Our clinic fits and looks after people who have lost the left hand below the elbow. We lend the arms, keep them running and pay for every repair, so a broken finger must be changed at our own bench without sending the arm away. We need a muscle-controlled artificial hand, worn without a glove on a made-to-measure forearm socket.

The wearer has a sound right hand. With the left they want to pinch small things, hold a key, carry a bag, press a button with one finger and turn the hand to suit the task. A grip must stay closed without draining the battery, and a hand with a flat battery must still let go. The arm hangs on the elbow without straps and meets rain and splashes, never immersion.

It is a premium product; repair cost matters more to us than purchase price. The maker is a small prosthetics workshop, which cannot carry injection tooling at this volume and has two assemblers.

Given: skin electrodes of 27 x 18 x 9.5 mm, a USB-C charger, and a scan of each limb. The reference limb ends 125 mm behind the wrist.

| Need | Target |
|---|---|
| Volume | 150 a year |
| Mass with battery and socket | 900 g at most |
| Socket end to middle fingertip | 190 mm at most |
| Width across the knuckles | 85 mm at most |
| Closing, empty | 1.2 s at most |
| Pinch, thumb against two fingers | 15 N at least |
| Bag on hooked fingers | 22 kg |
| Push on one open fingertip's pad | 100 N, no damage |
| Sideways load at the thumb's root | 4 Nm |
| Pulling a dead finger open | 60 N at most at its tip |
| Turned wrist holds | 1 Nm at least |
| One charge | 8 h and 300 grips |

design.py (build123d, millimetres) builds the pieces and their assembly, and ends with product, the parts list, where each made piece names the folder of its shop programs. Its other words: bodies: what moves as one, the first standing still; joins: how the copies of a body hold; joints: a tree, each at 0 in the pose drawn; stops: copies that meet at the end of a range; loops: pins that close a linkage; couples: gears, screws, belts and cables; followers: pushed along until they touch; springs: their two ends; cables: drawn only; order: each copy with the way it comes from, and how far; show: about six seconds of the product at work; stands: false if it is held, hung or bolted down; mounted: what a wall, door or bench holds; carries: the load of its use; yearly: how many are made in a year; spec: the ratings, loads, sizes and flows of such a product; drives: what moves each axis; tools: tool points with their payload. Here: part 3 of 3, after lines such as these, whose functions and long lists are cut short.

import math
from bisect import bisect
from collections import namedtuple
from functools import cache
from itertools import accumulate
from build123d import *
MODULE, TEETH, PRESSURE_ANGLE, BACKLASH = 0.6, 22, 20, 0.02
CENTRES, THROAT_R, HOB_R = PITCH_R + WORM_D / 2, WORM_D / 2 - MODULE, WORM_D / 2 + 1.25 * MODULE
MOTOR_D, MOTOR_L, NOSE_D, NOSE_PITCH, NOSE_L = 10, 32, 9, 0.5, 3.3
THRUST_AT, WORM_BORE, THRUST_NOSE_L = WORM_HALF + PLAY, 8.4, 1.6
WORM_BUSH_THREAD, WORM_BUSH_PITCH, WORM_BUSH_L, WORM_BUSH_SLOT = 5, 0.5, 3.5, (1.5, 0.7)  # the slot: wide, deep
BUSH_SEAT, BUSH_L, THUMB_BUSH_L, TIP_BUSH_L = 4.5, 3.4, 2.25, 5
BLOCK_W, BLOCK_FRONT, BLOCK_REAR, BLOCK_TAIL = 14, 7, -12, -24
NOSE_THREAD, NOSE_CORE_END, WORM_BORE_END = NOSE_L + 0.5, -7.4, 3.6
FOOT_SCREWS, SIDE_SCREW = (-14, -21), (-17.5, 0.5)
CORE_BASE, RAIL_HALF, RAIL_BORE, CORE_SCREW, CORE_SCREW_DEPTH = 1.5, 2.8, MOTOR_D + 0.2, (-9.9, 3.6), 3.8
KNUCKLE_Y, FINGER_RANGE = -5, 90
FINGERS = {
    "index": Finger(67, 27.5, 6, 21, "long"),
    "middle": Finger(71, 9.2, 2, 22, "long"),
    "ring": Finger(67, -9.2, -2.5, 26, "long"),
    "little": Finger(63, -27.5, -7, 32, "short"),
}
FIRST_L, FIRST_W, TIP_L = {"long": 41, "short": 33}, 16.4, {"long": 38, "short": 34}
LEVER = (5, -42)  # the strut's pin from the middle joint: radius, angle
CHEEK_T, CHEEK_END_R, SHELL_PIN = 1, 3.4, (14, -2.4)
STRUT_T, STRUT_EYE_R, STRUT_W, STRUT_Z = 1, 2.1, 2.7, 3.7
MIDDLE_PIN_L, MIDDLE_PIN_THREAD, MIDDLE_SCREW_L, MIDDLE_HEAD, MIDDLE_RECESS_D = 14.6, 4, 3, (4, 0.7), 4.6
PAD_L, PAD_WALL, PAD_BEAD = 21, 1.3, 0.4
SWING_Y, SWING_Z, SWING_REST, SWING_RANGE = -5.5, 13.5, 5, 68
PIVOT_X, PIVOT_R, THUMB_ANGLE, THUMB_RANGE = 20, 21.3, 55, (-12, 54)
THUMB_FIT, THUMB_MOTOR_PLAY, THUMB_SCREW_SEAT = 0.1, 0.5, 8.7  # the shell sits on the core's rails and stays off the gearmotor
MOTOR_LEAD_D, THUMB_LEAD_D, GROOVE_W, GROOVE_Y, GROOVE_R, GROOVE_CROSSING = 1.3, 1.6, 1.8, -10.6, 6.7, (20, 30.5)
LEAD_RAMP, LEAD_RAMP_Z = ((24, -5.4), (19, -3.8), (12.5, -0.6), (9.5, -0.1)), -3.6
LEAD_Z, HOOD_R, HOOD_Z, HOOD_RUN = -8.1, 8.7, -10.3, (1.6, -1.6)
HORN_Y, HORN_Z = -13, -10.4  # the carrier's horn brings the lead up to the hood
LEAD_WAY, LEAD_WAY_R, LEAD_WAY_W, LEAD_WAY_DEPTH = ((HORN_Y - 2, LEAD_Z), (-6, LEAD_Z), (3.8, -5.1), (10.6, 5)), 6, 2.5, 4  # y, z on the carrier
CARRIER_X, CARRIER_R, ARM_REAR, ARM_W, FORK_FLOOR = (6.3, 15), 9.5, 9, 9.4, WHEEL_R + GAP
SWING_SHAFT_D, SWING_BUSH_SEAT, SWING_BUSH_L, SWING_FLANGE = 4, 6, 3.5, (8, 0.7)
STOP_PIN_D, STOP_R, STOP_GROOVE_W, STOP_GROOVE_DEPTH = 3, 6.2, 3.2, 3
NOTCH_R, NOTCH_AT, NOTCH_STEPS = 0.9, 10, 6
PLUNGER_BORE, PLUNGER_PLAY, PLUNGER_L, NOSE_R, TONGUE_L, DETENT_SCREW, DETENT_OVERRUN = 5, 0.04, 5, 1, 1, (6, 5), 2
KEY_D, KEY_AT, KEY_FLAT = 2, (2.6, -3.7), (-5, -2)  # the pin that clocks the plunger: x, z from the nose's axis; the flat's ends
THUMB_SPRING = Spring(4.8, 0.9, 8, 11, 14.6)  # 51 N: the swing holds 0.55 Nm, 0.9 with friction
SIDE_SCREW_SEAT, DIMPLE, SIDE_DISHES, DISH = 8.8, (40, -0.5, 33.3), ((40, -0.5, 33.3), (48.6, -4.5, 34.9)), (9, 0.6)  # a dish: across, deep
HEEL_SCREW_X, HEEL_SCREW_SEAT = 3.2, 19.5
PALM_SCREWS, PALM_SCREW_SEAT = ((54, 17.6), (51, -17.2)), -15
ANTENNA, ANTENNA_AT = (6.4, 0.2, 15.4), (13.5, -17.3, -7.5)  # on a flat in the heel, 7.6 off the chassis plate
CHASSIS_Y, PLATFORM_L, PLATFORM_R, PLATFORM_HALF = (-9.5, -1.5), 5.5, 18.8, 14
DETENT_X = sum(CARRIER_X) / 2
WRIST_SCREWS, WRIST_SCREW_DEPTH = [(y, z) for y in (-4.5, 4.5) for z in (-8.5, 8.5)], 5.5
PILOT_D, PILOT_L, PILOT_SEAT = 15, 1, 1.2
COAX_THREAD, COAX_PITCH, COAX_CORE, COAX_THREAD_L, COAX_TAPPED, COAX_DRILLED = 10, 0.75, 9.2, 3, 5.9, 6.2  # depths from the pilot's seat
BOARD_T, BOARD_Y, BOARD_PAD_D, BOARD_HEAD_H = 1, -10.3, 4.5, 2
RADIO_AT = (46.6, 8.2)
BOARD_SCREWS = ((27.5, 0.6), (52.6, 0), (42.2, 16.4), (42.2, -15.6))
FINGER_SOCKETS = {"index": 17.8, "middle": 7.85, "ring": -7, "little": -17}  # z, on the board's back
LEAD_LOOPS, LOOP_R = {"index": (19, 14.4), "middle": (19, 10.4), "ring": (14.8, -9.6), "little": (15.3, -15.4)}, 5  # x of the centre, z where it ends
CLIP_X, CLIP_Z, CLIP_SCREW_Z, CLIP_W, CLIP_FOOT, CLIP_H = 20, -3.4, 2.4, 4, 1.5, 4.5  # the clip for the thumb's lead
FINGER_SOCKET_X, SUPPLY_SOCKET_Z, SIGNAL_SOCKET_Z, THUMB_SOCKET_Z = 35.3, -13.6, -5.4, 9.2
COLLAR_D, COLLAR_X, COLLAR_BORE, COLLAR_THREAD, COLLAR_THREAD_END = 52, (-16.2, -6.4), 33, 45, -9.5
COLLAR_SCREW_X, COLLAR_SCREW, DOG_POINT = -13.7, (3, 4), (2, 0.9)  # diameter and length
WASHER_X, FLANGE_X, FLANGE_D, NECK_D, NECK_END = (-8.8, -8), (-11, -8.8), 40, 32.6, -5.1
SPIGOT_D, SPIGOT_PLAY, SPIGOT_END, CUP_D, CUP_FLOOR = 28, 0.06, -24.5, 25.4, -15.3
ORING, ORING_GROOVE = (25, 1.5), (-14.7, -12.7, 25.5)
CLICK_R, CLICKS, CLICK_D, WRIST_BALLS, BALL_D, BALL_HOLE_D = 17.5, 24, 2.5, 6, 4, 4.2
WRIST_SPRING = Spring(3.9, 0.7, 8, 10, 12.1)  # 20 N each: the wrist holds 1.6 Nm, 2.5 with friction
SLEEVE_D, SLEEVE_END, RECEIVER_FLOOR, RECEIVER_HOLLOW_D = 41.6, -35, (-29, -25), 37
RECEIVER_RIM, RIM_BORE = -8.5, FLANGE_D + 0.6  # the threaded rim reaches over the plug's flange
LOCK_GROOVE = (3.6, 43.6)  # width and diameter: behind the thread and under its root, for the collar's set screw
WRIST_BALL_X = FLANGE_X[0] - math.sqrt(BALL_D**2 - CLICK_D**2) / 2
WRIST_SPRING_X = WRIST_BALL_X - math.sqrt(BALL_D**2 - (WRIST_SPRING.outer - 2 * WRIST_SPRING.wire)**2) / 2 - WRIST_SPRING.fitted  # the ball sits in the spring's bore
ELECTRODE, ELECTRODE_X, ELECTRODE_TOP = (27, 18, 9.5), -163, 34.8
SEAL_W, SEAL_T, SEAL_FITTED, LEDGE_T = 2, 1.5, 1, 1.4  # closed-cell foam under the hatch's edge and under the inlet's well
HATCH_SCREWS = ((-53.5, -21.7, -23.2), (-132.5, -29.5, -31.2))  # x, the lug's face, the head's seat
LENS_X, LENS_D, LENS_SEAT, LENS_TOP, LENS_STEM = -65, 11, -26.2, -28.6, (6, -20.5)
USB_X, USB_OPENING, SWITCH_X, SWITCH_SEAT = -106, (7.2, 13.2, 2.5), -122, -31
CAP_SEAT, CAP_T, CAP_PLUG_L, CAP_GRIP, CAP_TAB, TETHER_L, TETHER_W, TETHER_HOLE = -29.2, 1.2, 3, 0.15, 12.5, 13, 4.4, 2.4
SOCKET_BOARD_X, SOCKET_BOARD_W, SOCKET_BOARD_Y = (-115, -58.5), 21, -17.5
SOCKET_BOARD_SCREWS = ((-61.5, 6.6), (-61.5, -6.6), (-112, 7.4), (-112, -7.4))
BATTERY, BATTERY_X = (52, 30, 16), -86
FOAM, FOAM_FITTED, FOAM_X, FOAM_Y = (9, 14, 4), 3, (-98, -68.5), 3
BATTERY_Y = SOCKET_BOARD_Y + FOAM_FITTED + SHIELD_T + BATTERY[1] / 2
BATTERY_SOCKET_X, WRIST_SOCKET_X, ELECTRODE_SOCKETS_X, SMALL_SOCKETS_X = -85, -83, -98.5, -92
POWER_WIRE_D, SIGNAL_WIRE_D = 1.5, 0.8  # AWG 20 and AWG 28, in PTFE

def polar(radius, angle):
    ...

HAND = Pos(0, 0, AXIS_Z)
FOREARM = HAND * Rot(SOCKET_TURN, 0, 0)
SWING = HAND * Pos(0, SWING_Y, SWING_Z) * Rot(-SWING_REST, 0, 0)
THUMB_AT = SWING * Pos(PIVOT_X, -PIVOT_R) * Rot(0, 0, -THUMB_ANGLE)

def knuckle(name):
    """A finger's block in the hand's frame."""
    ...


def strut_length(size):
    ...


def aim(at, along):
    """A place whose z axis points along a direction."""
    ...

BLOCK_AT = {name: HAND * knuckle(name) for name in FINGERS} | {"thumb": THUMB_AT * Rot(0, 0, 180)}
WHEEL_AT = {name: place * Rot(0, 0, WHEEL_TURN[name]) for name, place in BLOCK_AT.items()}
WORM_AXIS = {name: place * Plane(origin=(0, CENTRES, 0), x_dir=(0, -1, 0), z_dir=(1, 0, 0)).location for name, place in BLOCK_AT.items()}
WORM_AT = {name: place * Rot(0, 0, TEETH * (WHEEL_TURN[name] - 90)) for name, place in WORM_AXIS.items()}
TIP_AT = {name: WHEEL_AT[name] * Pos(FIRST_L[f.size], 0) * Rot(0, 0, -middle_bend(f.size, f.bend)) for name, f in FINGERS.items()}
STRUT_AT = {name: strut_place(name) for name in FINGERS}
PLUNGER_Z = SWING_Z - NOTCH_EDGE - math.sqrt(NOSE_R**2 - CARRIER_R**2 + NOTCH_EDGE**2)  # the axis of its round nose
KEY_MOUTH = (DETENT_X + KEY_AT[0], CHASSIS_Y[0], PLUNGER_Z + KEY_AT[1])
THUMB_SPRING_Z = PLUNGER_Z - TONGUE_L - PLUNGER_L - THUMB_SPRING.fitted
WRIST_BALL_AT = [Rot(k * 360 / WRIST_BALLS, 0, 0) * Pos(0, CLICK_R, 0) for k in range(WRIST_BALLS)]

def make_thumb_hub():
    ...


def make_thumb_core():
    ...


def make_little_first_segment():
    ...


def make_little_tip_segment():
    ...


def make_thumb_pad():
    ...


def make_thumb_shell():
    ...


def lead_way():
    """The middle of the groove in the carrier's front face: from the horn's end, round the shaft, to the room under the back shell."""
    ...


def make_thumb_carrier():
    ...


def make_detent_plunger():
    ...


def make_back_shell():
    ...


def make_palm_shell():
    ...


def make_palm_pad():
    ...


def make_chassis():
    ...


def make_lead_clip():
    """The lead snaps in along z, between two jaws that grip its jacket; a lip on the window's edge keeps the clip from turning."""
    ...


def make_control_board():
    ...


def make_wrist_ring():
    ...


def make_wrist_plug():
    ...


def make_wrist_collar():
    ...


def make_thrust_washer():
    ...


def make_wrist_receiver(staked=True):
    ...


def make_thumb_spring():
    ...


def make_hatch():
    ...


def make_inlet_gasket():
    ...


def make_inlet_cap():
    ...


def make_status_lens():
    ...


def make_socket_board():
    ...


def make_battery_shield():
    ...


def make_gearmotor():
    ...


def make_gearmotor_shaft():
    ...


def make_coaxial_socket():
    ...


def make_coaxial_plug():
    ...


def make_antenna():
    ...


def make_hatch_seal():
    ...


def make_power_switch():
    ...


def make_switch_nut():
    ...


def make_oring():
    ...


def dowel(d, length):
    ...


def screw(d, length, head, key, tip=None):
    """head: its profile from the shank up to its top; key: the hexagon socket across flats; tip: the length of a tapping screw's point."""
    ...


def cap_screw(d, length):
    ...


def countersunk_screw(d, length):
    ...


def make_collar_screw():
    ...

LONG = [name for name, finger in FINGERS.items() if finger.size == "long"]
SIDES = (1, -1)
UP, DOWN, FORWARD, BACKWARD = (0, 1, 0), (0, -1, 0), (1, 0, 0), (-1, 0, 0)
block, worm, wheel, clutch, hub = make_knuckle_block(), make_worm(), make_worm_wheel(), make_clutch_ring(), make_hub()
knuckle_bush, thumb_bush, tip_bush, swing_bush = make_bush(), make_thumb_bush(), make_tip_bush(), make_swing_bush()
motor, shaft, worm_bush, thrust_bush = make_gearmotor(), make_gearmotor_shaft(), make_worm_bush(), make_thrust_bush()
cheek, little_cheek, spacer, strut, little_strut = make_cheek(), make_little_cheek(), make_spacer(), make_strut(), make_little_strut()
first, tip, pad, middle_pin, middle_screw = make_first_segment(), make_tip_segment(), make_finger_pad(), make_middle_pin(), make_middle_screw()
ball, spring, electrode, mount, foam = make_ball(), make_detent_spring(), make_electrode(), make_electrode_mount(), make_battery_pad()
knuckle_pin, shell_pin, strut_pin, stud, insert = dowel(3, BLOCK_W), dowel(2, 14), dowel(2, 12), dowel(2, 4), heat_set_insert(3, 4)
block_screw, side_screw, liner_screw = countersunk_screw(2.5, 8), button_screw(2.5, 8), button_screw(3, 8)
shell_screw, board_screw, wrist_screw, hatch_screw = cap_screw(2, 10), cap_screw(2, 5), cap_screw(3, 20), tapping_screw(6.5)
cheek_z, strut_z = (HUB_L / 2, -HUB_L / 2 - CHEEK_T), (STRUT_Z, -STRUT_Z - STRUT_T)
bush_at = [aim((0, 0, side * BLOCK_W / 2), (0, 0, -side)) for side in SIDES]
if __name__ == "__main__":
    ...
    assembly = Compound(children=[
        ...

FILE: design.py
        FOREARM * Pos(BATTERY_X, BATTERY_Y - BATTERY[1] / 2) * Rot(90, 0, 0) * make_battery_shield(),  # Battery shield-1
        *[FOREARM * Pos(x, BATTERY_Y + BATTERY[1] / 2) * Rot(-90, 0, 0) * foam for x in FOAM_X],  # Battery pad
        *[FOREARM * Pos(x, SOCKET_BOARD_Y + FOAM_FITTED) * Rot(90, 0, 0) * foam for x in FOAM_X],  # Battery pad
        *[FOREARM * Pos(x, FOAM_Y) * Rot(0, turn, 0) * Pos(0, 0, BATTERY[2] / 2) * foam for turn in (0, 180) for x in FOAM_X],  # Battery pad
        *[FOREARM * Pos(BATTERY_X, FOAM_Y) * Rot(0, turn, 0) * Pos(0, 0, BATTERY[0] / 2) * foam for turn in (90, -90)],  # Battery pad
        FOREARM * make_hatch(),  # Hatch-1
        FOREARM * make_hatch_seal(),  # Hatch seal-1
        FOREARM * Plane.XZ.offset(BOARD_T - SOCKET_BOARD_Y + SEAL_FITTED - SEAL_T).location * make_inlet_gasket(),  # Inlet gasket-1
        FOREARM * Plane.XZ.offset(-CAP_SEAT).location * make_inlet_cap(),  # Inlet cap-1
        *[FOREARM * aim((x, seat, 0), DOWN) * hatch_screw for x, _, seat in HATCH_SCREWS],  # Hatch screw
        FOREARM * aim((LENS_X, LENS_SEAT, 0), DOWN) * make_status_lens(),  # Status lens-1
        FOREARM * aim((SWITCH_X, SWITCH_SEAT, 0), DOWN) * make_power_switch(),  # Power switch-1
        FOREARM * aim((SWITCH_X, SWITCH_SEAT + 2, 0), UP) * make_switch_nut(),  # Switch nut-1
        FOREARM * Plane.XZ.offset(-SOCKET_BOARD_Y).location * make_socket_board(),  # Socket board-1
        *[FOREARM * aim((x, SOCKET_BOARD_Y, z), UP) * hatch_screw for x, z in SOCKET_BOARD_SCREWS],  # Socket board screw
        HAND * make_wrist_receiver(),  # Wrist receiver-1
        HAND * make_coaxial_plug(),  # Coaxial plug-1
        *[HAND * place * aim((WRIST_SPRING_X, 0, 0), FORWARD) * spring for place in WRIST_BALL_AT],  # Detent spring
        *[HAND * place * Pos(WRIST_BALL_X, 0, 0) * ball for place in WRIST_BALL_AT],  # Detent ball
        HAND * make_wrist_collar(),  # Wrist collar-1
        HAND * aim((COLLAR_SCREW_X, 0, -LOCK_GROOVE[1] / 2 - COLLAR_SCREW[1]), (0, 0, -1)) * make_collar_screw(),  # Collar screw-1
        HAND * aim((WASHER_X[0], 0, 0), FORWARD) * make_thrust_washer(),  # Thrust washer-1
        HAND * make_wrist_plug(),  # Wrist plug-1
        HAND * aim((sum(ORING_GROOVE[:2]) / 2, 0, 0), FORWARD) * make_oring(),  # Wrist seal-1
        HAND * make_coaxial_socket(),  # Coaxial socket-1
        HAND * make_wrist_ring(),  # Wrist ring-1
        *[HAND * aim((CUP_FLOOR, y, z), BACKWARD) * wrist_screw for y, z in WRIST_SCREWS],  # Wrist screw
        HAND * make_chassis(),  # Chassis-1
        HAND * Plane.XZ.offset(-BOARD_Y).location * make_control_board(),  # Control board-1
        *[HAND * aim((x, BOARD_Y - BOARD_T, z), DOWN) * board_screw for x, z in BOARD_SCREWS],  # Board screw
        HAND * Pos(CLIP_X, CHASSIS_Y[1], CLIP_Z) * make_lead_clip(),  # Lead clip-1
        HAND * aim((CLIP_X, CHASSIS_Y[1] + CLIP_FOOT, CLIP_SCREW_Z), UP) * cap_screw(2, 5),  # Clip screw-1
        HAND * Pos(ANTENNA_AT) * make_antenna(),  # Antenna-1
        HAND * make_back_shell(),  # Back shell-1
        HAND * make_palm_shell(),  # Palm shell-1
        HAND * make_palm_pad(),  # Palm pad-1
        *[HAND * aim((HEEL_SCREW_X, side * HEEL_SCREW_SEAT, 0), (0, side, 0)) * shell_screw for side in SIDES],  # Shell screw
        *[HAND * aim((x, PALM_SCREW_SEAT, z), DOWN) * shell_screw for x, z in PALM_SCREWS],  # Shell screw
        *[BLOCK_AT[n] * aim((*SIDE_SCREW, side * SIDE_SCREW_SEAT), (0, 0, side)) * side_screw for n, side in zip(("index", "little"), SIDES)],  # Side screw
        *[BLOCK_AT[n] * block for n in FINGERS],  # Knuckle block
        *[BLOCK_AT[n] * aim((x, CHASSIS_Y[0] - KNUCKLE_Y, 0), DOWN) * block_screw for n in FINGERS for x in FOOT_SCREWS],  # Block screw
        *[BLOCK_AT[n] * place * knuckle_bush for n in FINGERS for place in bush_at],  # Bush
        *[WORM_AXIS[n] * Pos(0, 0, BLOCK_REAR) * motor for n in FINGERS],  # Finger gearmotor
        *[WORM_AT[n] * Pos(0, 0, BLOCK_REAR) * shaft for n in FINGERS],  # Finger gearmotor shaft
        *[place * worm for place in WORM_AT.values()],  # Worm
        *[place * Pos(0, 0, THRUST_AT) * worm_bush for place in WORM_AXIS.values()],  # Worm bush
        *[place * Pos(0, 0, -THRUST_AT) * thrust_bush for place in WORM_AXIS.values()],  # Thrust bush
        *[place * wheel for place in WHEEL_AT.values()],  # Worm wheel
        *[WHEEL_AT[n] * clutch for n in LONG],  # Strong clutch ring
        *[WHEEL_AT[n] * clutch for n in ("little", "thumb")],  # Clutch ring
        *[place * Pos(0, 0, -BLOCK_W / 2) * knuckle_pin for place in WHEEL_AT.values()],  # Knuckle pin
        *[WHEEL_AT[n] * hub for n in FINGERS],  # Hub
        *[WHEEL_AT[n] * Pos(SHELL_PIN) * spacer for n in FINGERS],  # Spacer
        *[WHEEL_AT[n] * Pos(0, 0, z) * cheek for n in LONG for z in cheek_z],  # Cheek
        *[WHEEL_AT["little"] * Pos(0, 0, z) * little_cheek for z in cheek_z],  # Little cheek
        *[WHEEL_AT[n] * first for n in LONG],  # First segment
        WHEEL_AT["little"] * make_little_first_segment(),  # Little first segment-1
        *[WHEEL_AT[n] * Pos(*SHELL_PIN, -7) * shell_pin for n in FINGERS],  # Shell pin
        *[place * middle_pin for place in TIP_AT.values()],  # Middle pin
        *[place * aim((0, 0, side * MIDDLE_PIN_L / 2), (0, 0, side)) * middle_screw for place in TIP_AT.values() for side in SIDES],  # Middle screw
        *[TIP_AT[n] * tip for n in LONG],  # Tip segment
        TIP_AT["little"] * make_little_tip_segment(),  # Little tip segment-1
        *[place * aim((0, 0, TIP_BUSH_L / 2), (0, 0, -1)) * tip_bush for place in TIP_AT.values()],  # Tip bush
        *[TIP_AT[n] * Pos(TIP_L[f.size] - PAD_L, 0) * pad for n, f in FINGERS.items()],  # Finger pad
        *[STRUT_AT[n] * Pos(0, 0, z) * strut for n in LONG for z in strut_z],  # Strut
        *[STRUT_AT["little"] * Pos(0, 0, z) * little_strut for z in strut_z],  # Little strut
        *[place * Pos(polar(*LEVER)) * Pos(0, 0, -6) * strut_pin for place in TIP_AT.values()],  # Strut pin
        *[place * aim((0, 0, side * (STRUT_Z - 0.05)), (0, 0, side)) * stud for place in STRUT_AT.values() for side in SIDES],  # Strut stud
        SWING * make_thumb_carrier(),  # Thumb carrier-1
        *[SWING * aim((x, 0, 0), way) * swing_bush for x, way in zip(CARRIER_X, (FORWARD, BACKWARD))],  # Swing bush
        SWING * aim((0.2, 0, 0), FORWARD) * dowel(SWING_SHAFT_D, 20),  # Swing shaft-1

        HAND * aim((0.5, SWING_Y + STOP_R, SWING_Z), FORWARD) * dowel(STOP_PIN_D, 8),  # Stop pin-1
        HAND * Pos(DETENT_X, SWING_Y, PLUNGER_Z) * make_detent_plunger(),  # Detent plunger-1
        HAND * aim(KEY_MOUTH, UP) * dowel(KEY_D, 8),  # Key pin-1
        HAND * Pos(DETENT_X, SWING_Y, THUMB_SPRING_Z) * make_thumb_spring(),  # Thumb spring-1
        HAND * aim((DETENT_X, SWING_Y, THUMB_SPRING_Z - DETENT_SCREW[1]), (0, 0, -1)) * screw(*DETENT_SCREW, [(0, DETENT_SCREW[0])], 3),  # Detent screw-1
        BLOCK_AT["thumb"] * make_thumb_core(),  # Thumb core-1
        *[BLOCK_AT["thumb"] * place * thumb_bush for place in bush_at],  # Thumb bush
        WORM_AXIS["thumb"] * Pos(0, 0, BLOCK_REAR) * make_gearmotor(),  # Thumb gearmotor-1
        WORM_AT["thumb"] * Pos(0, 0, BLOCK_REAR) * make_gearmotor_shaft(),  # Thumb gearmotor shaft-1
        WHEEL_AT["thumb"] * make_thumb_hub(),  # Thumb hub-1
        THUMB_AT * make_thumb_shell(),  # Thumb shell-1
        THUMB_AT * make_thumb_pad(),  # Thumb pad-1
        BLOCK_AT["thumb"] * aim((*CORE_SCREW, -THUMB_SCREW_SEAT), (0, 0, -1)) * countersunk_screw(2, 5),  # Thumb screw-1
    ])


def spot(place, x=0, y=0, z=0):
    return list((place * Pos(x, y, z)).position)


def way(place, x, y, z):
    return list(((place * Pos(x, y, z)).position - place.position).normalized())


def copies(name, *numbers):
    return [f"{name}-{k}" for k in numbers]


def made(name, material, finish, **more):
    return {name: {"folder": name.lower().replace(" ", "_"), "material": material, "finish": finish, **more}}


def thread(male, d, pitch, start, end):
    return {"male": male, "d": d, "pitch": pitch, "from": list(start), "to": list(end)}


def put(what, place, direction, travel):
    return {"put": what if isinstance(what, list) else [what], "from": way(place, *direction), "travel": travel}


def run(link, place, *points):
    """A stretch of cable on one body, through points of its frame."""
    line = [Vector(*p) for p in points]
    return [[link, spot(place, *p), way(place, *(line[min(k + 1, len(line) - 1)] - line[max(k - 1, 0)]))] for k, p in enumerate(line)]


def digit(name):
    """The names of one digit's copies."""
    k = list(BLOCK_AT).index(name) + 1
    own = lambda piece: f"Little {piece.lower()}-1" if name == "little" else f"{piece}-{k}"
    pair = lambda piece: copies(piece, 2 * k - 1, 2 * k)
    own_pair = lambda piece: copies(f"Little {piece.lower()}", 1, 2) if name == "little" else pair(piece)
    parts = {"worm": f"Worm-{k}", "wheel": f"Worm wheel-{k}", "clutch": f"Strong clutch ring-{k}" if k < 4 else f"Clutch ring-{k - 3}", "pin": f"Knuckle pin-{k}",
             "worm bush": f"Worm bush-{k}", "thrust bush": f"Thrust bush-{k}"}
    if name == "thumb":
        return parts | {"block": "Thumb core-1", "motor": "Thumb gearmotor-1", "shaft": "Thumb gearmotor shaft-1", "bushes": copies("Thumb bush", 1, 2),
                        "hub": "Thumb hub-1"}
    return parts | {"block": f"Knuckle block-{k}", "motor": f"Finger gearmotor-{k}", "shaft": f"Finger gearmotor shaft-{k}", "hub": f"Hub-{k}",
                    "bushes": pair("Bush"), "screws": pair("Block screw"), "tip bush": f"Tip bush-{k}", "cheeks": own_pair("Cheek"), "spacer": f"Spacer-{k}",
                    "first": own("First segment"), "tip": own("Tip segment"), "struts": own_pair("Strut"), "pad": f"Finger pad-{k}",
                    "shell pin": f"Shell pin-{k}", "middle pin": f"Middle pin-{k}", "middle screws": pair("Middle screw"), "strut pin": f"Strut pin-{k}",
                    "studs": pair("Strut stud")}


DIGITS = {name: digit(name) for name in BLOCK_AT}
DRIVEN = {name: f"{name} knuckle" for name in FINGERS} | {"thumb": "thumb flexion"}
LACQUER, ANODISED, RUBBER = "#0b0b0c gloss black paint", "#17171a black anodised aluminium", "#2b2c29 rubber"
# At the drivers' 1 A limit a motor gives 2.2 mNm; gearbox 73%, worm 35%: 0.9 Nm through 73 x 22 and 1.4 Nm through 114 x 22.
# Then the worm holds: with its lead of 4.9 degrees and its plain thrust faces it locks down to a friction of 0.05. Gears and bushes are greased for life.
# Each wheel slips on its tolerance ring, at 3.0 to 3.5 Nm in the long fingers and at 2.4 to 2.9 Nm in the little one and the thumb,
# with 530 N on the teeth at most, which is still to be proved: if they stand it, that takes a knock, and lets a dead hand be pulled open.
# The controller then finds each digit's zero again against its stop.
GEARMOTOR = "DC gear motor 10 x 32, coreless 7.4 V 3 W 32000 rpm, planetary {}:1, Hall encoder, M9 x 0.5 nose, lead with JST SH plug"
COAX = "coaxial wrist {}, 4 poles, gold slip ring contacts 7 A, M10 x 0.75, leads with Pico-Lock and JST SH plugs"
NOSE = [thread(True, NOSE_D, NOSE_PITCH, (0, 0, 0), (0, 0, NOSE_L))]
HOUSING_THREADS = [thread(False, NOSE_D, NOSE_PITCH, (BLOCK_REAR, CENTRES, 0), (BLOCK_REAR + NOSE_THREAD, CENTRES, 0)),
                   thread(False, WORM_BUSH_THREAD, WORM_BUSH_PITCH, (WORM_BORE_END, CENTRES, 0), (BLOCK_FRONT, CENTRES, 0))]

pieces = {
    **made("Chassis", "aluminium 7075-T6", ANODISED),
    **made("Knuckle block", "aluminium 7075-T6", ANODISED, threads=HOUSING_THREADS),
    **made("Thumb core", "aluminium 7075-T6", ANODISED, threads=HOUSING_THREADS),
    **made("Thumb carrier", "stainless steel 420", "polished stainless steel"),  # milled from bar that is sold quenched and tempered
    **{k: v for name in ("Worm", "Detent plunger") for k, v in made(name, "stainless steel 420", "steel").items()},
    **{k: v for name in ("Hub", "Thumb hub", "Spacer", "Middle pin") for k, v in made(name, "stainless steel 303", "stainless steel").items()},
    **{k: v for name in ("Worm wheel", "Bush", "Thumb bush", "Tip bush", "Swing bush", "Thrust bush")
       for k, v in made(name, "phosphor bronze", "bronze").items()},
    **made("Worm bush", "phosphor bronze", "bronze", threads=[thread(True, WORM_BUSH_THREAD, WORM_BUSH_PITCH, (0, 0, 0), (0, 0, WORM_BUSH_L))]),
    **{k: v for name in ("Cheek", "Little cheek", "Strut", "Little strut") for k, v in made(name, "stainless spring steel 301", "blackened steel").items()},
    **{k: v for name in ("Back shell", "Palm shell", "First segment", "Little first segment", "Tip segment", "Little tip segment", "Thumb shell")
       for k, v in made(name, "PA12", LACQUER).items()},
    **{k: v for name in ("Finger pad", "Thumb pad", "Electrode mount") for k, v in made(name, "silicone", RUBBER).items()},
    **made("Lead clip", "PA12", "#3a3a3c plastic"),
    **made("Inlet cap", "silicone", "#1b1b1a rubber"),
    **made("Inlet gasket", "foam", "dark grey foam"),
    **made("Palm pad", "silicone", "#1b1b1a rubber"),
    **made("Wrist ring", "aluminium 6061-T6", "polished aluminium"),
    **made("Wrist plug", "stainless steel 420", "stainless steel"),
    **made("Wrist collar", "aluminium 6061-T6", ANODISED, threads=[thread(False, COLLAR_THREAD, 1, (COLLAR_X[0], 0, 0), (COLLAR_THREAD_END, 0, 0))]),
    **made("Wrist receiver", "aluminium 6061-T6", "polished aluminium", set=True,
           threads=[thread(True, COLLAR_THREAD, 1, (RECEIVER_RIM, 0, 0), (COLLAR_X[0] + LOCK_GROOVE[0], 0, 0))]),
    **made("Thrust washer", "phosphor bronze", "bronze"),
    **made("Detent spring", "spring steel", "steel"),
    **made("Thumb spring", "spring steel", "steel"),
    **made("Outer socket", "PA12", "#18181a gloss black paint"),
    **made("Hatch", "PA12", "#18181a gloss black paint"),
    **made("Inner socket", "PA12", "#3a3a3c plastic"),
    **made("Status lens", "PC", "#7dffb4 plastic"),
    **made("Battery pad", "foam", "dark grey foam"),
    **made("Battery shield", "PET", "black plastic"),
    **made("Control board", "FR4", "green"),
    **made("Socket board", "FR4", "green"),
    "Finger gearmotor": {"bought": GEARMOTOR.format(73), "material": "steel", "finish": "steel", "grams": 13, "threads": NOSE},
    "Finger gearmotor shaft": {"bought": GEARMOTOR.format(73), "material": "steel", "finish": "steel", "grams": 0.6},
    "Thumb gearmotor": {"bought": GEARMOTOR.format(114), "material": "steel", "finish": "steel", "grams": 13, "threads": NOSE},
    "Thumb gearmotor shaft": {"bought": GEARMOTOR.format(114), "material": "steel", "finish": "steel", "grams": 0.6},
    "Clutch ring": {"bought": "tolerance ring 7 x 8 x 4.8, torque limiting, slips at 2.4 to 2.9 Nm", "material": "stainless spring steel 301", "finish": "steel", "grams": 0.2},
    "Strong clutch ring": {"bought": "tolerance ring 7 x 8 x 4.8, torque limiting, slips at 3.0 to 3.5 Nm", "material": "stainless spring steel 301", "finish": "steel",
                           "grams": 0.2},
    "Coaxial socket": {"bought": COAX.format("socket"), "material": "brass", "finish": "black plastic", "grams": 7,
                       "threads": [thread(True, COAX_THREAD, COAX_PITCH, (PILOT_SEAT, 0, 0), (PILOT_SEAT + COAX_THREAD_L, 0, 0))]},
    "Coaxial plug": {"bought": COAX.format("plug"), "material": "brass", "finish": "gold", "grams": 5,
                     "threads": [thread(True, COAX_THREAD, COAX_PITCH, (RECEIVER_FLOOR[0], 0, 0), (RECEIVER_FLOOR[1], 0, 0))]},
    "Battery": {"bought": "lithium polymer battery pack, 2 high-rate cells 803050, 7.4 V 1200 mAh, 6 A continuous, with 8 A protection circuit, balancer and thermistor",
                "material": "plastic", "finish": "#2f5fb0 plastic", "grams": 50},
    "Electrode": {"bought": "myoelectric skin electrode with amplifier, 27 x 18 x 9.5, 4.8 to 8.4 V", "material": "plastic", "finish": "grey plastic", "grams": 5},
    "Power switch": {"bought": "sealed latching push switch IP67, M8 x 0.75, 30 V 0.5 A", "material": "plastic", "finish": "black plastic", "grams": 2,
                     "threads": [thread(True, 8, 0.75, (0, 0, 0), (0, 0, -7))]},
    "Switch nut": {"bought": "panel nut M8 x 0.75, 10 across flats", "material": "brass", "finish": "nickel", "grams": 0.6,
                   "threads": [thread(False, 8, 0.75, (0, 0, 0), (0, 0, 2))]},
    "Wrist seal": {"bought": "ORING 25x1.5", "material": "rubber NBR"},
    "Middle screw": {"bought": "ultra-low head socket screw M2 x 3, head 4 x 0.7", "material": "stainless steel 304", "finish": "polished stainless steel", "grams": 0.1,
                     "threads": [thread(True, 2, 0.4, (0, 0, 0), (0, 0, -MIDDLE_SCREW_L))]},
    "Stop pin": {"bought": "hardened dowel pin ISO 8734 3 m6 x 8", "material": "stainless steel 420", "finish": "steel", "grams": 0.4},
    "Collar screw": {"bought": "set screw with dog point ISO 4028 M3 x 4", "material": "steel", "finish": "blackened steel", "grams": 0.15,
                     "threads": [thread(True, COLLAR_SCREW[0], 0.5, (0, 0, 0), (0, 0, DOG_POINT[1] - COLLAR_SCREW[1]))]},
    "Antenna": {"bought": "self-adhesive flex antenna 2.4 GHz, 15.4 x 6.4, with 0.8 coaxial lead and U.FL plug", "material": "plastic", "finish": "black plastic", "grams": 0.05},
    "Hatch seal": {"bought": "self-adhesive closed-cell EPDM foam strip 2 x 1.5, cut to length", "material": "foam", "finish": "dark grey foam", "grams": 0.1},
    "Socket seal": {"bought": "self-adhesive closed-cell EPDM foam strip 4 x 1.5, cut to length", "material": "foam", "finish": "dark grey foam", "grams": 0.2},
    "Detent ball": {"bought": "BALL 4"},
    "Side screw": {"bought": "ISO7380 M2.5x8", "finish": "polished stainless steel"},
    "Insert": {"bought": "INSERT M3x4"},
    **{name: {"bought": size} for name, size in {
        "Knuckle pin": "ISO2338 3x14", "Shell pin": "ISO2338 2x14", "Strut pin": "ISO2338 2x12", "Strut stud": "ISO2338 2x4", "Swing shaft": "ISO2338 4x20",
        "Key pin": "ISO2338 2x8", "Clip screw": "ISO4762 M2x5", "Block screw": "ISO10642 M2.5x8", "Board screw": "ISO4762 M2x5", "Wrist screw": "ISO4762 M3x20",
        "Detent screw": "ISO4026 M6x5", "Liner screw": "ISO7380 M3x8", "Socket board screw": "TAPPING 2.2x6.5"}.items()},
    **{name: {"bought": size, "finish": "blackened steel"} for name, size in {
        "Shell screw": "ISO4762 M2x10", "Thumb screw": "ISO10642 M2x5", "Hatch screw": "TAPPING 2.2x6.5"}.items()},
}

WRIST_SPRINGS, WRIST_BALL_COPIES = (copies(name, *range(1, WRIST_BALLS + 1)) for name in ("Detent spring", "Detent ball"))
bodies = {
    "forearm": ["Outer socket-1"],  # with the collar, which the wearer unlocks and unscrews to take the hand off
    "palm": ["Chassis-1", "Back shell-1", "Palm shell-1", "Palm pad-1", "Control board-1", "Wrist ring-1", "Wrist plug-1", "Wrist seal-1", "Coaxial socket-1",
             "Swing shaft-1", "Stop pin-1", "Key pin-1", "Detent screw-1", "Thumb spring-1", "Lead clip-1", "Clip screw-1", "Antenna-1", *copies("Side screw", 1, 2),
             *[c for name in ("Wrist screw", "Board screw", "Shell screw") for c in copies(name, 1, 2, 3, 4)]],
    "carrier": ["Thumb carrier-1", *copies("Swing bush", 1, 2)],
    "thumb": ["Thumb shell-1", "Thumb pad-1", "Thumb screw-1"],
    "thumb plunger": ["Detent plunger-1"],
    **{f"wrist ball {k + 1}": [c] for k, c in enumerate(WRIST_BALL_COPIES)},
}
# Screws in metal, the detent's set screw, the worm bushes and the gearmotors' noses take a medium threadlocker.
joins = [["Wrist receiver-1", "Outer socket-1", "glue"], ["Status lens-1", "Hatch-1", "glue"], ["Antenna-1", "Palm shell-1", "glue"],
         ["Hatch seal-1", "Outer socket-1", "glue"], ["Socket seal-1", "Inner socket-1", "glue"], ["Inlet gasket-1", "Hatch-1", "glue"], ["Inlet cap-1", "Hatch-1", "snap"],
         *[[c, "Battery-1", "glue"] for c in ("Battery shield-1", *copies("Battery pad", 1, 2, *range(5, 11)))],
         *[[c, "Battery shield-1", "glue"] for c in copies("Battery pad", 3, 4)],
         ["Thumb pad-1", "Thumb shell-1", "overmould"], ["Palm pad-1", "Palm shell-1", "snap"],
         *[[c, "Chassis-1", "press"] for c in ("Swing shaft-1", "Stop pin-1", "Key pin-1")], ["Thumb hub-1", "Thumb carrier-1", "press"],
         *[join for k in (1, 2) for join in ([f"Electrode-{k}", f"Electrode mount-{k}", "press"], [f"Electrode mount-{k}", "Inner socket-1", "snap"])],
         *[[c, "Inner socket-1", "press"] for c in copies("Insert", 1, 2)], *[[c, "Thumb carrier-1", "press"] for c in copies("Swing bush", 1, 2)],
         *[["Wrist receiver-1", c, "stake"] for c in WRIST_SPRINGS]]  # the lip closes over ball and spring together
joints = [
    {"name": "wrist", "type": "hinge", "on": "forearm", "moves": "palm", "at": spot(HAND, CUP_FLOOR), "axis": [1, 0, 0],
     "holds_by": ["Detent ball-1", "Wrist plug-1"]},
    *[{"name": f"wrist click {k + 1}", "type": "slide", "on": "forearm", "moves": f"wrist ball {k + 1}", "at": spot(HAND * place, WRIST_BALL_X), "axis": [1, 0, 0],
       "range": [round(FLANGE_X[0] - BALL_D / 2 - WRIST_BALL_X, 2), 0]} for k, place in enumerate(WRIST_BALL_AT)],
    {"name": "thumb swing", "type": "hinge", "on": "palm", "moves": "carrier", "at": spot(SWING, DETENT_X), "axis": [-1, 0, 0], "range": [0, SWING_RANGE],
     "holds_by": ["Detent plunger-1", "Thumb carrier-1"]},
    {"name": "thumb click", "type": "slide", "on": "palm", "moves": "thumb plunger", "at": spot(HAND, DETENT_X, SWING_Y, PLUNGER_Z), "axis": [0, 0, 1],
     "range": [round(SWING_Z - CARRIER_R - NOSE_R - PLUNGER_Z, 2), 0]},
    {"name": "thumb flexion", "type": "hinge", "on": "carrier", "moves": "thumb", "at": spot(THUMB_AT), "axis": way(THUMB_AT, 0, 0, 1), "range": list(THUMB_RANGE)},
]
stops = [*[{"joint": "thumb swing", "at": at, "between": ["Thumb carrier-1", "Stop pin-1"]} for at in (0, SWING_RANGE)],
         {"joint": "thumb flexion", "at": THUMB_RANGE[0], "between": ["Thumb core-1", "Thumb carrier-1"]}]
loops, couples, drives, order = [], [], [], []

for name, finger in FINGERS.items():
    part, across, first_at = DIGITS[name], way(BLOCK_AT[name], 0, 0, -1), WHEEL_AT[name]
    bodies |= {name: [*part["cheeks"], part["spacer"], part["first"], part["shell pin"], part["middle pin"], *part["middle screws"]],
               f"{name} tip": [part["tip"], part["tip bush"], part["pad"], part["strut pin"]]}
    bodies["palm"] += part["screws"] + part["studs"]
    joins += [*[[c, part["block"], "press"] for c in part["studs"]], [part["tip bush"], part["tip"], "press"], [part["strut pin"], part["tip"], "press"],
              [part["pad"], part["tip"], "snap"], *[[part[p], part["first"], "press"] for p in ("shell pin", "middle pin")],
              *[[part[p], c, "press"] for p in ("hub", "spacer") for c in part["cheeks"]]]
    joints += [
        {"name": DRIVEN[name], "type": "hinge", "on": "palm", "moves": name, "at": spot(first_at), "axis": across, "range": [-finger.bend, FINGER_RANGE - finger.bend]},
        {"name": f"{name} middle joint", "type": "hinge", "on": name, "moves": f"{name} tip", "at": spot(TIP_AT[name]), "axis": across},
    ]
    stops += [{"joint": DRIVEN[name], "at": -finger.bend, "between": pair} for pair in ([part["cheeks"][0], part["block"]], [part["tip"], part["first"]])]
    for k, side in enumerate((1, -1)):
        link, z = f"{name} strut {k + 1}", side * (STRUT_Z + STRUT_T / 2)
        bodies[link] = [part["struts"][k]]
        joints.append({"name": link, "type": "hinge", "on": "palm", "moves": link, "at": spot(STRUT_AT[name], z=z), "axis": across})
        loops.append({"between": [link, f"{name} tip"], "at": spot(STRUT_AT[name], strut_length(finger.size), 0, z), "axis": across})

for name, part in DIGITS.items():
    housing, lever = ("thumb", "carrier") if name == "thumb" else ("palm", name)
    bodies[housing] += [part["block"], part["motor"], *part["bushes"], part["worm bush"], part["thrust bush"]]
    bodies[lever] += [part["wheel"], part["clutch"], part["hub"], part["pin"]]  # the wheel turns on its hub only in an overload
    bodies[f"{name} worm"] = [part["worm"], part["shaft"]]
    joins += [*[[c, part["block"], "press"] for c in part["bushes"]], *[[part[p], part["block"], "glue"] for p in ("thrust bush", "worm bush")],
              [part["clutch"], part["wheel"], "press"], *[[part[p], part["hub"], "press"] for p in ("clutch", "pin")]]
    joints.append({"name": f"{name} worm", "type": "hinge", "on": housing, "moves": f"{name} worm", "at": spot(WORM_AXIS[name]), "axis": way(WORM_AXIS[name], 0, 0, 1)})
    couples.append({"follows": f"{name} worm", "drive": DRIVEN[name], "ratio": -TEETH, "between": [part["worm"], part["wheel"]]})
    drives.append({"joint": DRIVEN[name], "by": [part["motor"], part["shaft"]],
                   **({"rated": 0.8, "peak": 1.4, "speed": 76} if name == "thumb" else {"rated": 0.5, "peak": 0.9, "speed": 120})})
    at = BLOCK_AT[name]
    order += [
        {"group": f"{name} wheel", "steps": [{"put": [part["wheel"]]}, put(part["clutch"], at, (0, 0, 1), 7)]},
        {"group": f"{name} drive", "steps": [{"put": [part["block"]]}, *[put(c, at, (0, 0, side), 6) for c, side in zip(part["bushes"], (1, -1))],
                                             *[put(part[p], at, (-1, 0, 0), 35) for p in ("worm", "thrust bush")],
                                             put([part["motor"], part["shaft"]], at, (-1, 0, 0), 25), put(part["worm bush"], at, (1, 0, 0), 6)]},
    ]

for name in FINGERS:
    part, at, first_at, tip_at = DIGITS[name], BLOCK_AT[name], WHEEL_AT[name], TIP_AT[name]
    both_sides = lambda pair, travel: [put(c, at, (0, 0, side), travel) for c, side in zip(part[pair], (1, -1))]
    order += [
        {"group": f"{name} tip", "steps": [{"put": [part["tip"]]}, put(part["tip bush"], at, (0, 0, 1), 12), put(part["pad"], tip_at, (1, 0, 0), 25),
                                           put(part["struts"], tip_at, (0, -1, 0), 15), put(part["strut pin"], at, (0, 0, 1), 16)]},
        # The frame is pressed together flat, before the shell goes over it; the two pins then slip through it.
        {"group": f"{name} finger", "steps": [{"put": [f"@{name} wheel"]}, put(part["hub"], at, (0, 0, 1), 8), put(part["cheeks"][1], at, (0, 0, -1), 5),
                                              put(part["spacer"], at, (0, 0, 1), 8), put(part["cheeks"][0], at, (0, 0, 1), 5),
                                              put(part["first"], first_at, (1, 0, 0), 50), put(f"@{name} tip", STRUT_AT[name], (1, 0, 0), 55),
                                              put(part["middle pin"], at, (0, 0, 1), 18), *both_sides("middle screws", 6), put(part["shell pin"], at, (0, 0, 1), 18)]},
        {"group": f"{name} module", "steps": [{"put": [f"@{name} drive"]}, put(f"@{name} finger", at, (0, -1, 0), 25), put(part["pin"], at, (0, 0, 1), 17),
                                              *both_sides("studs", 6)]},
    ]

order += [
    {"group": "carrier", "steps": [{"put": ["Thumb carrier-1"]}, put("Swing bush-1", HAND, (-1, 0, 0), 6), put("Swing bush-2", HAND, (1, 0, 0), 12),
                                   put("@thumb wheel", SWING, (0, -1, 0), 15), put("Thumb hub-1", SWING, (0, 0, -1), 12)]},
    {"group": "thumb shell", "steps": [{"put": ["Thumb shell-1"]}, {"put": ["Thumb pad-1"], "in_place": "poured"}]},
    {"group": "palm shell", "steps": [{"put": ["Palm shell-1"]}, put("Antenna-1", HAND, (0, 1, 0), 22)]},
    {"group": "plug", "steps": [{"put": ["Wrist plug-1"]}, put("Wrist seal-1", HAND, (-1, 0, 0), 14),
                                put("Thrust washer-1", HAND, (1, 0, 0), 6), put("Wrist collar-1", HAND, (1, 0, 0), 14)]},
    {"group": "hand", "steps": [
        {"put": ["Chassis-1"]},
        put("Detent plunger-1", HAND, (0, 0, 1), 20), put("Key pin-1", HAND, (0, -1, 0), 12), put("Thumb spring-1", HAND, (0, 0, -1), 20), put("Detent screw-1", HAND, (0, 0, -1), 12),
        put("Lead clip-1", HAND, (0, 1, 0), 6), put("Clip screw-1", HAND, (0, 1, 0), 8),
        put("Coaxial socket-1", HAND, (-1, 0, 0), 8),  # its two small plugs go through the hole first
        *[step for name in FINGERS for step in (put(f"@{name} module", HAND, (0, 1, 0), 70), put(DIGITS[name]["screws"], HAND, (0, -1, 0), 10))],
        # The fingers' loops let the board be plugged while it stands clear of the chassis, and be swung aside to change a finger.
        put("Control board-1", HAND, (0, -1, 0), 25), put(copies("Board screw", 1, 2, 3, 4), HAND, (0, -1, 0), 8),
        # The leads of wrist, thumb and antenna are plugged in first. In service the palm shell tilts off by itself, once the thumb is swung aside.
        put("@palm shell", HAND, (0, -1, 0), 35), put(copies("Shell screw", 2, 3, 4), HAND, (0, -1, 0), 14), put("Palm pad-1", HAND, (0, -1, 0), 8),
        put("@carrier", HAND, (0, -0.6, 0.8), 30), put(["Swing shaft-1", "Stop pin-1"], HAND, (-1, 0, 0), 22),
        put("Back shell-1", HAND, (0, 1, 0), 35), put("Shell screw-1", HAND, (0, 1, 0), 14),
        put("Side screw-1", BLOCK_AT["index"], (0, 0, 1), 12), put("Side screw-2", BLOCK_AT["little"], (0, 0, -1), 12),
        put("@thumb drive", THUMB_AT, (0, -1, 0), 20), put("Knuckle pin-5", SWING, (0, 0, 1), 17),
        put("@thumb shell", THUMB_AT, (1, 0, 0), 60), put("Thumb screw-1", SWING, (0, 0, -1), 8),
        put("Wrist ring-1", HAND, (-1, 0, 0), 24), put("@plug", HAND, (-1, 0, 0), 18), put(copies("Wrist screw", 1, 2, 3, 4), HAND, (-1, 0, 0), 32)]},
    {"group": "hatch", "steps": [{"put": ["Hatch-1"]}, put(["Status lens-1", "Power switch-1"], FOREARM, (0, -1, 0), 16), put("Switch nut-1", FOREARM, (0, 1, 0), 14),
                                 put("Inlet cap-1", FOREARM, (0, -1, 0), 8), put("Inlet gasket-1", FOREARM, (0, 1, 0), 6),
                                 put("Socket board-1", FOREARM, (0, 1, 0), 8), put(copies("Socket board screw", 1, 2, 3, 4), FOREARM, (0, 1, 0), 8)]},
    {"group": "battery", "steps": [{"put": ["Battery-1"]}, put(copies("Battery pad", 1, 2), FOREARM, (0, 1, 0), 6),
                                   put("Battery shield-1", FOREARM, (0, -1, 0), 6), put(copies("Battery pad", 3, 4), FOREARM, (0, -1, 0), 6),
                                   *[put(copies("Battery pad", *numbers), FOREARM, side, 6)
                                     for numbers, side in (((5, 6), (0, 0, 1)), ((7, 8), (0, 0, -1)), ((9,), (1, 0, 0)), ((10,), (-1, 0, 0)))]]},
    *[{"group": f"electrode {k}", "steps": [{"put": [f"Electrode mount-{k}"]}, put(f"Electrode-{k}", FOREARM, (0, 0, -side), 10)]} for k, side in ((1, 1), (2, -1))],
    {"group": "liner", "steps": [{"put": ["Inner socket-1"]}, put("Insert-1", FOREARM, (0, 1, 0), 6), put("Insert-2", FOREARM, (0, -1, 0), 6),
                                 put("@electrode 1", FOREARM, (0, 0, 1), 12), put("@electrode 2", FOREARM, (0, 0, -1), 12), put("Socket seal-1", FOREARM, (1, 0, 0), 75)]},
    {"group": "receiver", "steps": [{"put": ["Wrist receiver-1"]}, put("Coaxial plug-1", HAND, (1, 0, 0), 22),
                                    put(WRIST_SPRINGS, HAND, (1, 0, 0), 16), put(WRIST_BALL_COPIES, HAND, (1, 0, 0), 6)]},
    {"put": ["Outer socket-1"]}, put("@receiver", HAND, (1, 0, 0), 16),
    put("@liner", HAND, (-1, 0, 0), 110), put("Liner screw-1", FOREARM, (0, 1, 0), 12), put("Liner screw-2", FOREARM, (0, -1, 0), 12),
    put("@battery", FOREARM, (0, -1, 0), 55), put("Hatch seal-1", FOREARM, (0, -1, 0), 12),
    put("@hatch", FOREARM, (0, -1, 0), 25), put(copies("Hatch screw", 1, 2), FOREARM, (0, -1, 0), 12),
    put("@hand", HAND, (1, 0, 0), 20), put("Collar screw-1", HAND, (0, 0, -1), 6),
]


def grip(bend, thumb, seconds, **more):
    moves = {DRIVEN[name]: angle - finger.bend for (name, finger), angle in zip(FINGERS.items(), bend)}
    return {"move": moves | {"thumb flexion": thumb} | {k.replace("_", " "): v for k, v in more.items()}, "seconds": seconds}


def motor_lead(name):
    """From a finger motor's encoder, round a service loop, down through the chassis, into its socket on the back of the control board."""
    rear, (x, down), z, level = (knuckle(name) * Pos(BLOCK_REAR - MOTOR_L, CENTRES, 0)).position, LEAD_LOOPS[name], FINGER_SOCKETS[name], BOARD_Y + 1.5
    loop = [Vector(x, rear.Y + LOOP_R, rear.Z + (down - rear.Z) * k / 6) + polar(LOOP_R, -90 - 45 * k) for k in range(7)]
    bend = [Vector(x + 2 * LOOP_R, level + LOOP_R, down + (z - down) * k / 3) + polar(LOOP_R, 180 + 45 * k) for k in range(3)]
    return run("palm", HAND, rear, *loop, (x + LOOP_R, 3, down), *bend, (FINGER_SOCKET_X - 2.6, level, z))


def thumb_lead():
    """From its socket up through the clip; in a free arch of 42, which rolls as the thumb swings and bends no tighter than 5.5; through the carrier's groove;
    across the flexion axis, where its span changes by 1.5 and it bends no tighter than 6.5; and beside the gearmotor to the encoder."""
    groove = [(CARRIER_X[1] - LEAD_WAY_DEPTH + THUMB_LEAD_D / 2 + 0.1, at.X, at.Y) for at in lead_way().positions([k / 10 for k in range(9, 2, -1)])]
    to_clip = ((24.2, -12.8, THUMB_SOCKET_Z), (20.5, -13.1, 7.8), (19, -13.4, 4.2), (19.2, -13.3, 1.6), (19.7, -11.8, -1.9), (CLIP_X, -8.2, CLIP_Z),
               (CLIP_X, CHASSIS_Y[1] - 2, CLIP_Z), (CLIP_X, CHASSIS_Y[1] + CLIP_H - 1, CLIP_Z), (CLIP_X, CHASSIS_Y[1] + CLIP_H, CLIP_Z))
    arch = ((20, 6.8, -2.9), (19.9, 10.3, -1.5), (19.5, 13.3, 0.9), (18.9, 15.6, 3.9), (18.1, 16.9, 7.4), (17, 17, 11), (16.3, 16.6, 12.8))
    in_thumb = ((0, -0.9, LEAD_Z), (3, -0.3, LEAD_Z), (5.7, 0, LEAD_Z), (8, -0.1, -7.5), (9.9, -0.3, -5.9), (11.8, -0.6, -4.3), (14, -1.3, LEAD_RAMP_Z),
                *[(x, y, LEAD_RAMP_Z) for x, y in LEAD_RAMP[1::-1]], (26.4, -7.5, -5.25), (28.4, -9.7, -5.85),
                *[(x, GROOVE_Y, -5.8) for x in (30.8, 33, 41)], (43.5, GROOVE_Y, -5.4))
    return (run("palm", HAND, *to_clip, *arch) + run("carrier", SWING, (12.3, 11.9, 4.6), *groove, (12.1, -9, LEAD_Z), (13.7, HORN_Y, LEAD_Z))
            + run("thumb", THUMB_AT, *in_thumb))


def antenna_lead():
    """From the radio's U.FL socket, between the palm shell's posts, round a loop that lets the shell be lifted, to the antenna."""
    (x, z), (end_x, flat, end_z) = RADIO_AT, ANTENNA_AT
    return run("palm", HAND, (x + 6.2, -13.3, z), (x + 5.7, -13.3, z - 3), (x + 3, -13.4, z - 4.8), (44, -13.6, 3), (38, -13.9, 1.5), (34, -14, -2), (32, -14, -7),
               (28, -14.1, -11.5), (23, -14.4, -14.5), (18, -14.6, -17), (14.6, -15.4, -16), (end_x, -16.3, -12.5), (end_x, flat + 0.6, end_z))


def core(points, aside):
    """One of the cores that lie side by side along these points; aside is its offset at the first."""
    line, aside, moved = [Vector(*p) for p in points], Vector(*aside), []
    for k, here in enumerate(line):
        along = (line[min(k + 1, len(line) - 1)] - line[max(k - 1, 0)]).normalized()
        aside = (aside - along * aside.dot(along)).normalized() * aside.length if aside.length else aside
        moved.append(here + aside)
    return moved


def wrist_lead(z, level, x, start):
    """From a socket on the control board's open face, up through the chassis at x, to the coaxial socket."""
    return ((24.2, level, z), (x + 5, level + 0.2, z), (x + 1.4, level + 1.9, 0.93 * z), (x, -6, 0.86 * z), (x - 0.6, -2.2, 0.78 * z), (x - 3.6, start - 0.4, 0.55 * z),
            (8.5, start, 0.12 * z), (PILOT_SEAT + COAX_THREAD_L, start, 0))


def forearm_lead(x, level, lag):
    """From a socket on the board's edge, round a loop that lets the hatch be lifted, to the coaxial plug; lag keeps two leads apart."""
    edge = 0.3 - SOCKET_BOARD_W / 2
    return ((x, level, edge), (x + 0.4, level + 0.1, edge - 2), (x + 4, level + 1 + lag, edge - 6), (-74, 1.5 * lag - 14, -16.4 - lag / 2), (-59, lag - 11, -13.5 - lag),
            (-51 + lag, -10.5, -7), (-49 + lag, -8.5, 3), (-48.5 + lag, -1, 11), (-45 + lag, 8 + lag, 9), (-38.5 + lag / 2, 7 + lag, 2), (-33.5 + lag / 3, 1.4 + lag, 0),
            (RECEIVER_FLOOR[0], lag - 0.5, 0))


def electrode_lead(side, pole):
    """From an electrode to the socket board's edge, with a loop that lets the hatch be lifted; the cores lie side by side."""
    points = ((-153.5, -4, ELECTRODE_TOP), (-152, -4, ELECTRODE_TOP + 1.7), (-148.5, -4, ELECTRODE_TOP + 2), (-140, -4, 33.5), (-129, -1, 28), (-120, 9, 23),
              (-111, 13, 19), (-104, 6, 19), (-103, -6, 20), (-101.5, -15.5, 17), (ELECTRODE_SOCKETS_X - 0.5, -19.6, 14), (ELECTRODE_SOCKETS_X, -20, SOCKET_BOARD_W / 2 - 0.3))
    return run("forearm", FOREARM, *core([(x, y, side * z) for x, y, z in points][::-1], (0.7 * pole, 0, 0)))


def battery_lead(pole, pin_x):
    """From the pack to the pin that lies pin_x from the middle of its socket."""
    points = ((-100, -9.7, 8), (-99.6, -9.5, 11.6), (-97, -4, 16.5), (-91, 5, 16.5), (-82, 4, 16.5), (-81, -5, 17), (-83.5, -12.4, 16.8), (BATTERY_SOCKET_X, -15.9, 13.2),
              (BATTERY_SOCKET_X, -16.4, SOCKET_BOARD_W / 2 - 0.3))
    aside = [1 + 1.6 * pole + (pin_x - 1 - 1.6 * pole) * max(k - 3, 0) / 5 for k in range(len(points))]
    return run("forearm", FOREARM, *[(x + aside[k], y, z + pole * 1.5 * (1 < k < 6)) for k, (x, y, z) in enumerate(points)])


def switch_lead(pole):
    points = ((SWITCH_X, SWITCH_SEAT + 11, 0), (-121.5, -16.5, 2.5), (-118, -16, 11), (-108, -17.5, 15.5), (-97, -19, 16), (SMALL_SOCKETS_X - 0.6, -19.9, 13.5),
              (SMALL_SOCKETS_X, -20, SOCKET_BOARD_W / 2 - 0.3))
    return run("forearm", FOREARM, *core(points[::-1], (0.5 * pole, 0, 0)))


def cable(d, finish, *stretches):
    return {"d": d, "finish": finish, "through": [point for stretch in stretches for point in stretch]}


# Rails. Pack: 6 to 8.4 V from the two cells, through the 6 A fuse and the main transistor of the socket board, which the power switch turns on and the
#   USB-C inlet (5 V, 0.5 A, to the charger) turns off; this is the stop circuit. It crosses the wrist on the 7 A coaxial pair: 5.2 A at most.
#   Each half of that pair has two AWG 20 wires for the pack and two thin ones for the muscle signals. The pack's third lead is its thermistor's.
#   Logic: 3.3 V, 0.15 A, from the control board's regulator, for the processor, the watchdog, the low-battery buzzer and the five encoders.
# Motors, each limited to 1 A and measured by the processor. Index: U2 A, J2. Middle: U2 B, J3. Ring: U3 A, J4. Little: U3 B, J5. Thumb: U4 A, J6.
#   Motor and encoder share a lead of six twisted AWG 32 cores, 0.43 over their FEP; the thumb's, which moves, has a polyurethane jacket.
#   The watchdog puts all bridges to sleep. No brakes: the worms hold.
# Electrodes: J4 and J5 of the socket board, each fed through 680 ohms (12 mA into a short), then the coaxial pair, to two analogue inputs.
# Radio: a coaxial lead from the processor module's U.FL socket to the antenna in the palm's heel. Charge lamps: D2 and D3 of the socket board, on the charger's regulator.
POWER, SIGNALS = ((1, "red plastic"), (-1, "black plastic")), ((0.5, "yellow plastic"), (-0.5, "blue plastic"))
CABLES = [
    *[cable(MOTOR_LEAD_D, "grey plastic", motor_lead(name)) for name in FINGERS],
    cable(THUMB_LEAD_D, "black plastic", thumb_lead()),
    cable(SIGNAL_WIRE_D, "grey plastic", antenna_lead()),
    *[cable(POWER_WIRE_D, colour, run("palm", HAND, *core(wrist_lead(SUPPLY_SOCKET_Z, -12.4, 17.6, 0.6), (0, 0, aside)))) for aside, colour in POWER],
    *[cable(SIGNAL_WIRE_D, colour, run("palm", HAND, *core(wrist_lead(SIGNAL_SOCKET_Z, -12.8, 17.4, 2.4), (0, 0, aside)))) for aside, colour in SIGNALS],
    *[cable(POWER_WIRE_D, colour, run("forearm", FOREARM, *core(forearm_lead(WRIST_SOCKET_X, -16.4, 0), (aside, 0, 0)))) for aside, colour in POWER],
    *[cable(SIGNAL_WIRE_D, colour, run("forearm", FOREARM, *core(forearm_lead(SMALL_SOCKETS_X, -20, 2.9), (aside, 0, 0)))) for aside, colour in SIGNALS],
    *[cable(d, f"{colour} plastic", battery_lead(*pole)) for *pole, d, colour in ((1, 3, POWER_WIRE_D, "red"), (0, -1, POWER_WIRE_D, "black"), (-1, -3, 0.6, "white"))],
    *[cable(0.6, f"{colour} plastic", electrode_lead(side, pole)) for side in (1, -1) for pole, colour in ((-1, "red"), (0, "grey"), (1, "black"))],
    *[cable(0.6, "black plastic", switch_lead(pole)) for pole in (1, -1)],
]

product = {
    "name": "Myoelectric hand prosthesis with forearm socket",
    "yearly": 150,
    "pieces": pieces,
    "bodies": bodies,
    "joins": joins,
    "joints": joints,
    "stops": stops,
    "loops": loops,
    "couples": couples,
    "followers": [*[{"joint": f"wrist click {k + 1}", "between": [f"Detent ball-{k + 1}", "Wrist plug-1"], "toward": 1} for k in range(WRIST_BALLS)],
                  {"joint": "thumb click", "between": ["Detent plunger-1", "Thumb carrier-1"], "toward": 1}],
    "springs": [*[{"copy": f"Detent spring-{k + 1}", "from": ["forearm", spot(HAND * place, WRIST_SPRING_X)],
                   "to": [f"wrist ball {k + 1}", spot(HAND * place, WRIST_SPRING_X + WRIST_SPRING.fitted)]} for k, place in enumerate(WRIST_BALL_AT)],
                {"copy": "Thumb spring-1", "from": ["palm", spot(HAND, DETENT_X, SWING_Y, THUMB_SPRING_Z)],
                 "to": ["thumb plunger", spot(HAND, DETENT_X, SWING_Y, THUMB_SPRING_Z + THUMB_SPRING.fitted)]}],
    "drives": drives,
    "tools": [{"on": DIGITS[name]["pad"], "at": spot(TIP_AT[name], TIP_L[finger.size] - 8, -6.5), "payload_kg": 0.5} for name, finger in FINGERS.items()]
             + [{"on": "Thumb pad-1", "at": spot(THUMB_AT, 80, 1), "payload_kg": 0.5}],
    "carries": [{"on": [part["first"] for part in map(DIGITS.get, FINGERS)], "newtons": 216, "way": [1, 0, 0]}],  # a 22 kg bag in the hook grip
    "cables": CABLES,
    "order": order,
    "show": [grip((0, 0, 0, 0), -12, 0.8), grip((44, 44, 85, 85), 28, 1), grip((20, 20, 85, 85), 5, 0.5, thumb_swing=round(SWING_RANGE / NOTCH_STEPS, 2)),
             grip((42, 20, 85, 85), 24, 0.6), grip((0, 0, 0, 0), -12, 0.9, thumb_swing=SWING_RANGE), grip((50, 70, 80, 90), 52.5, 1),
             grip((0, 90, 90, 90), 30, 0.8, wrist=-45), grip((21, 22, 26, 32), 0, 1.2, wrist=0, thumb_swing=0)],
    "stands": False,
    "mounted": ["Inner socket-1"],  # worn on the limb
    "spec": {"grams": 780, "volts": 7.4,
             "loads": [{"joint": "thumb swing", "newton_metres": 4}]},  # a hand pushes the thumb's tip against its stop with 50 N
}
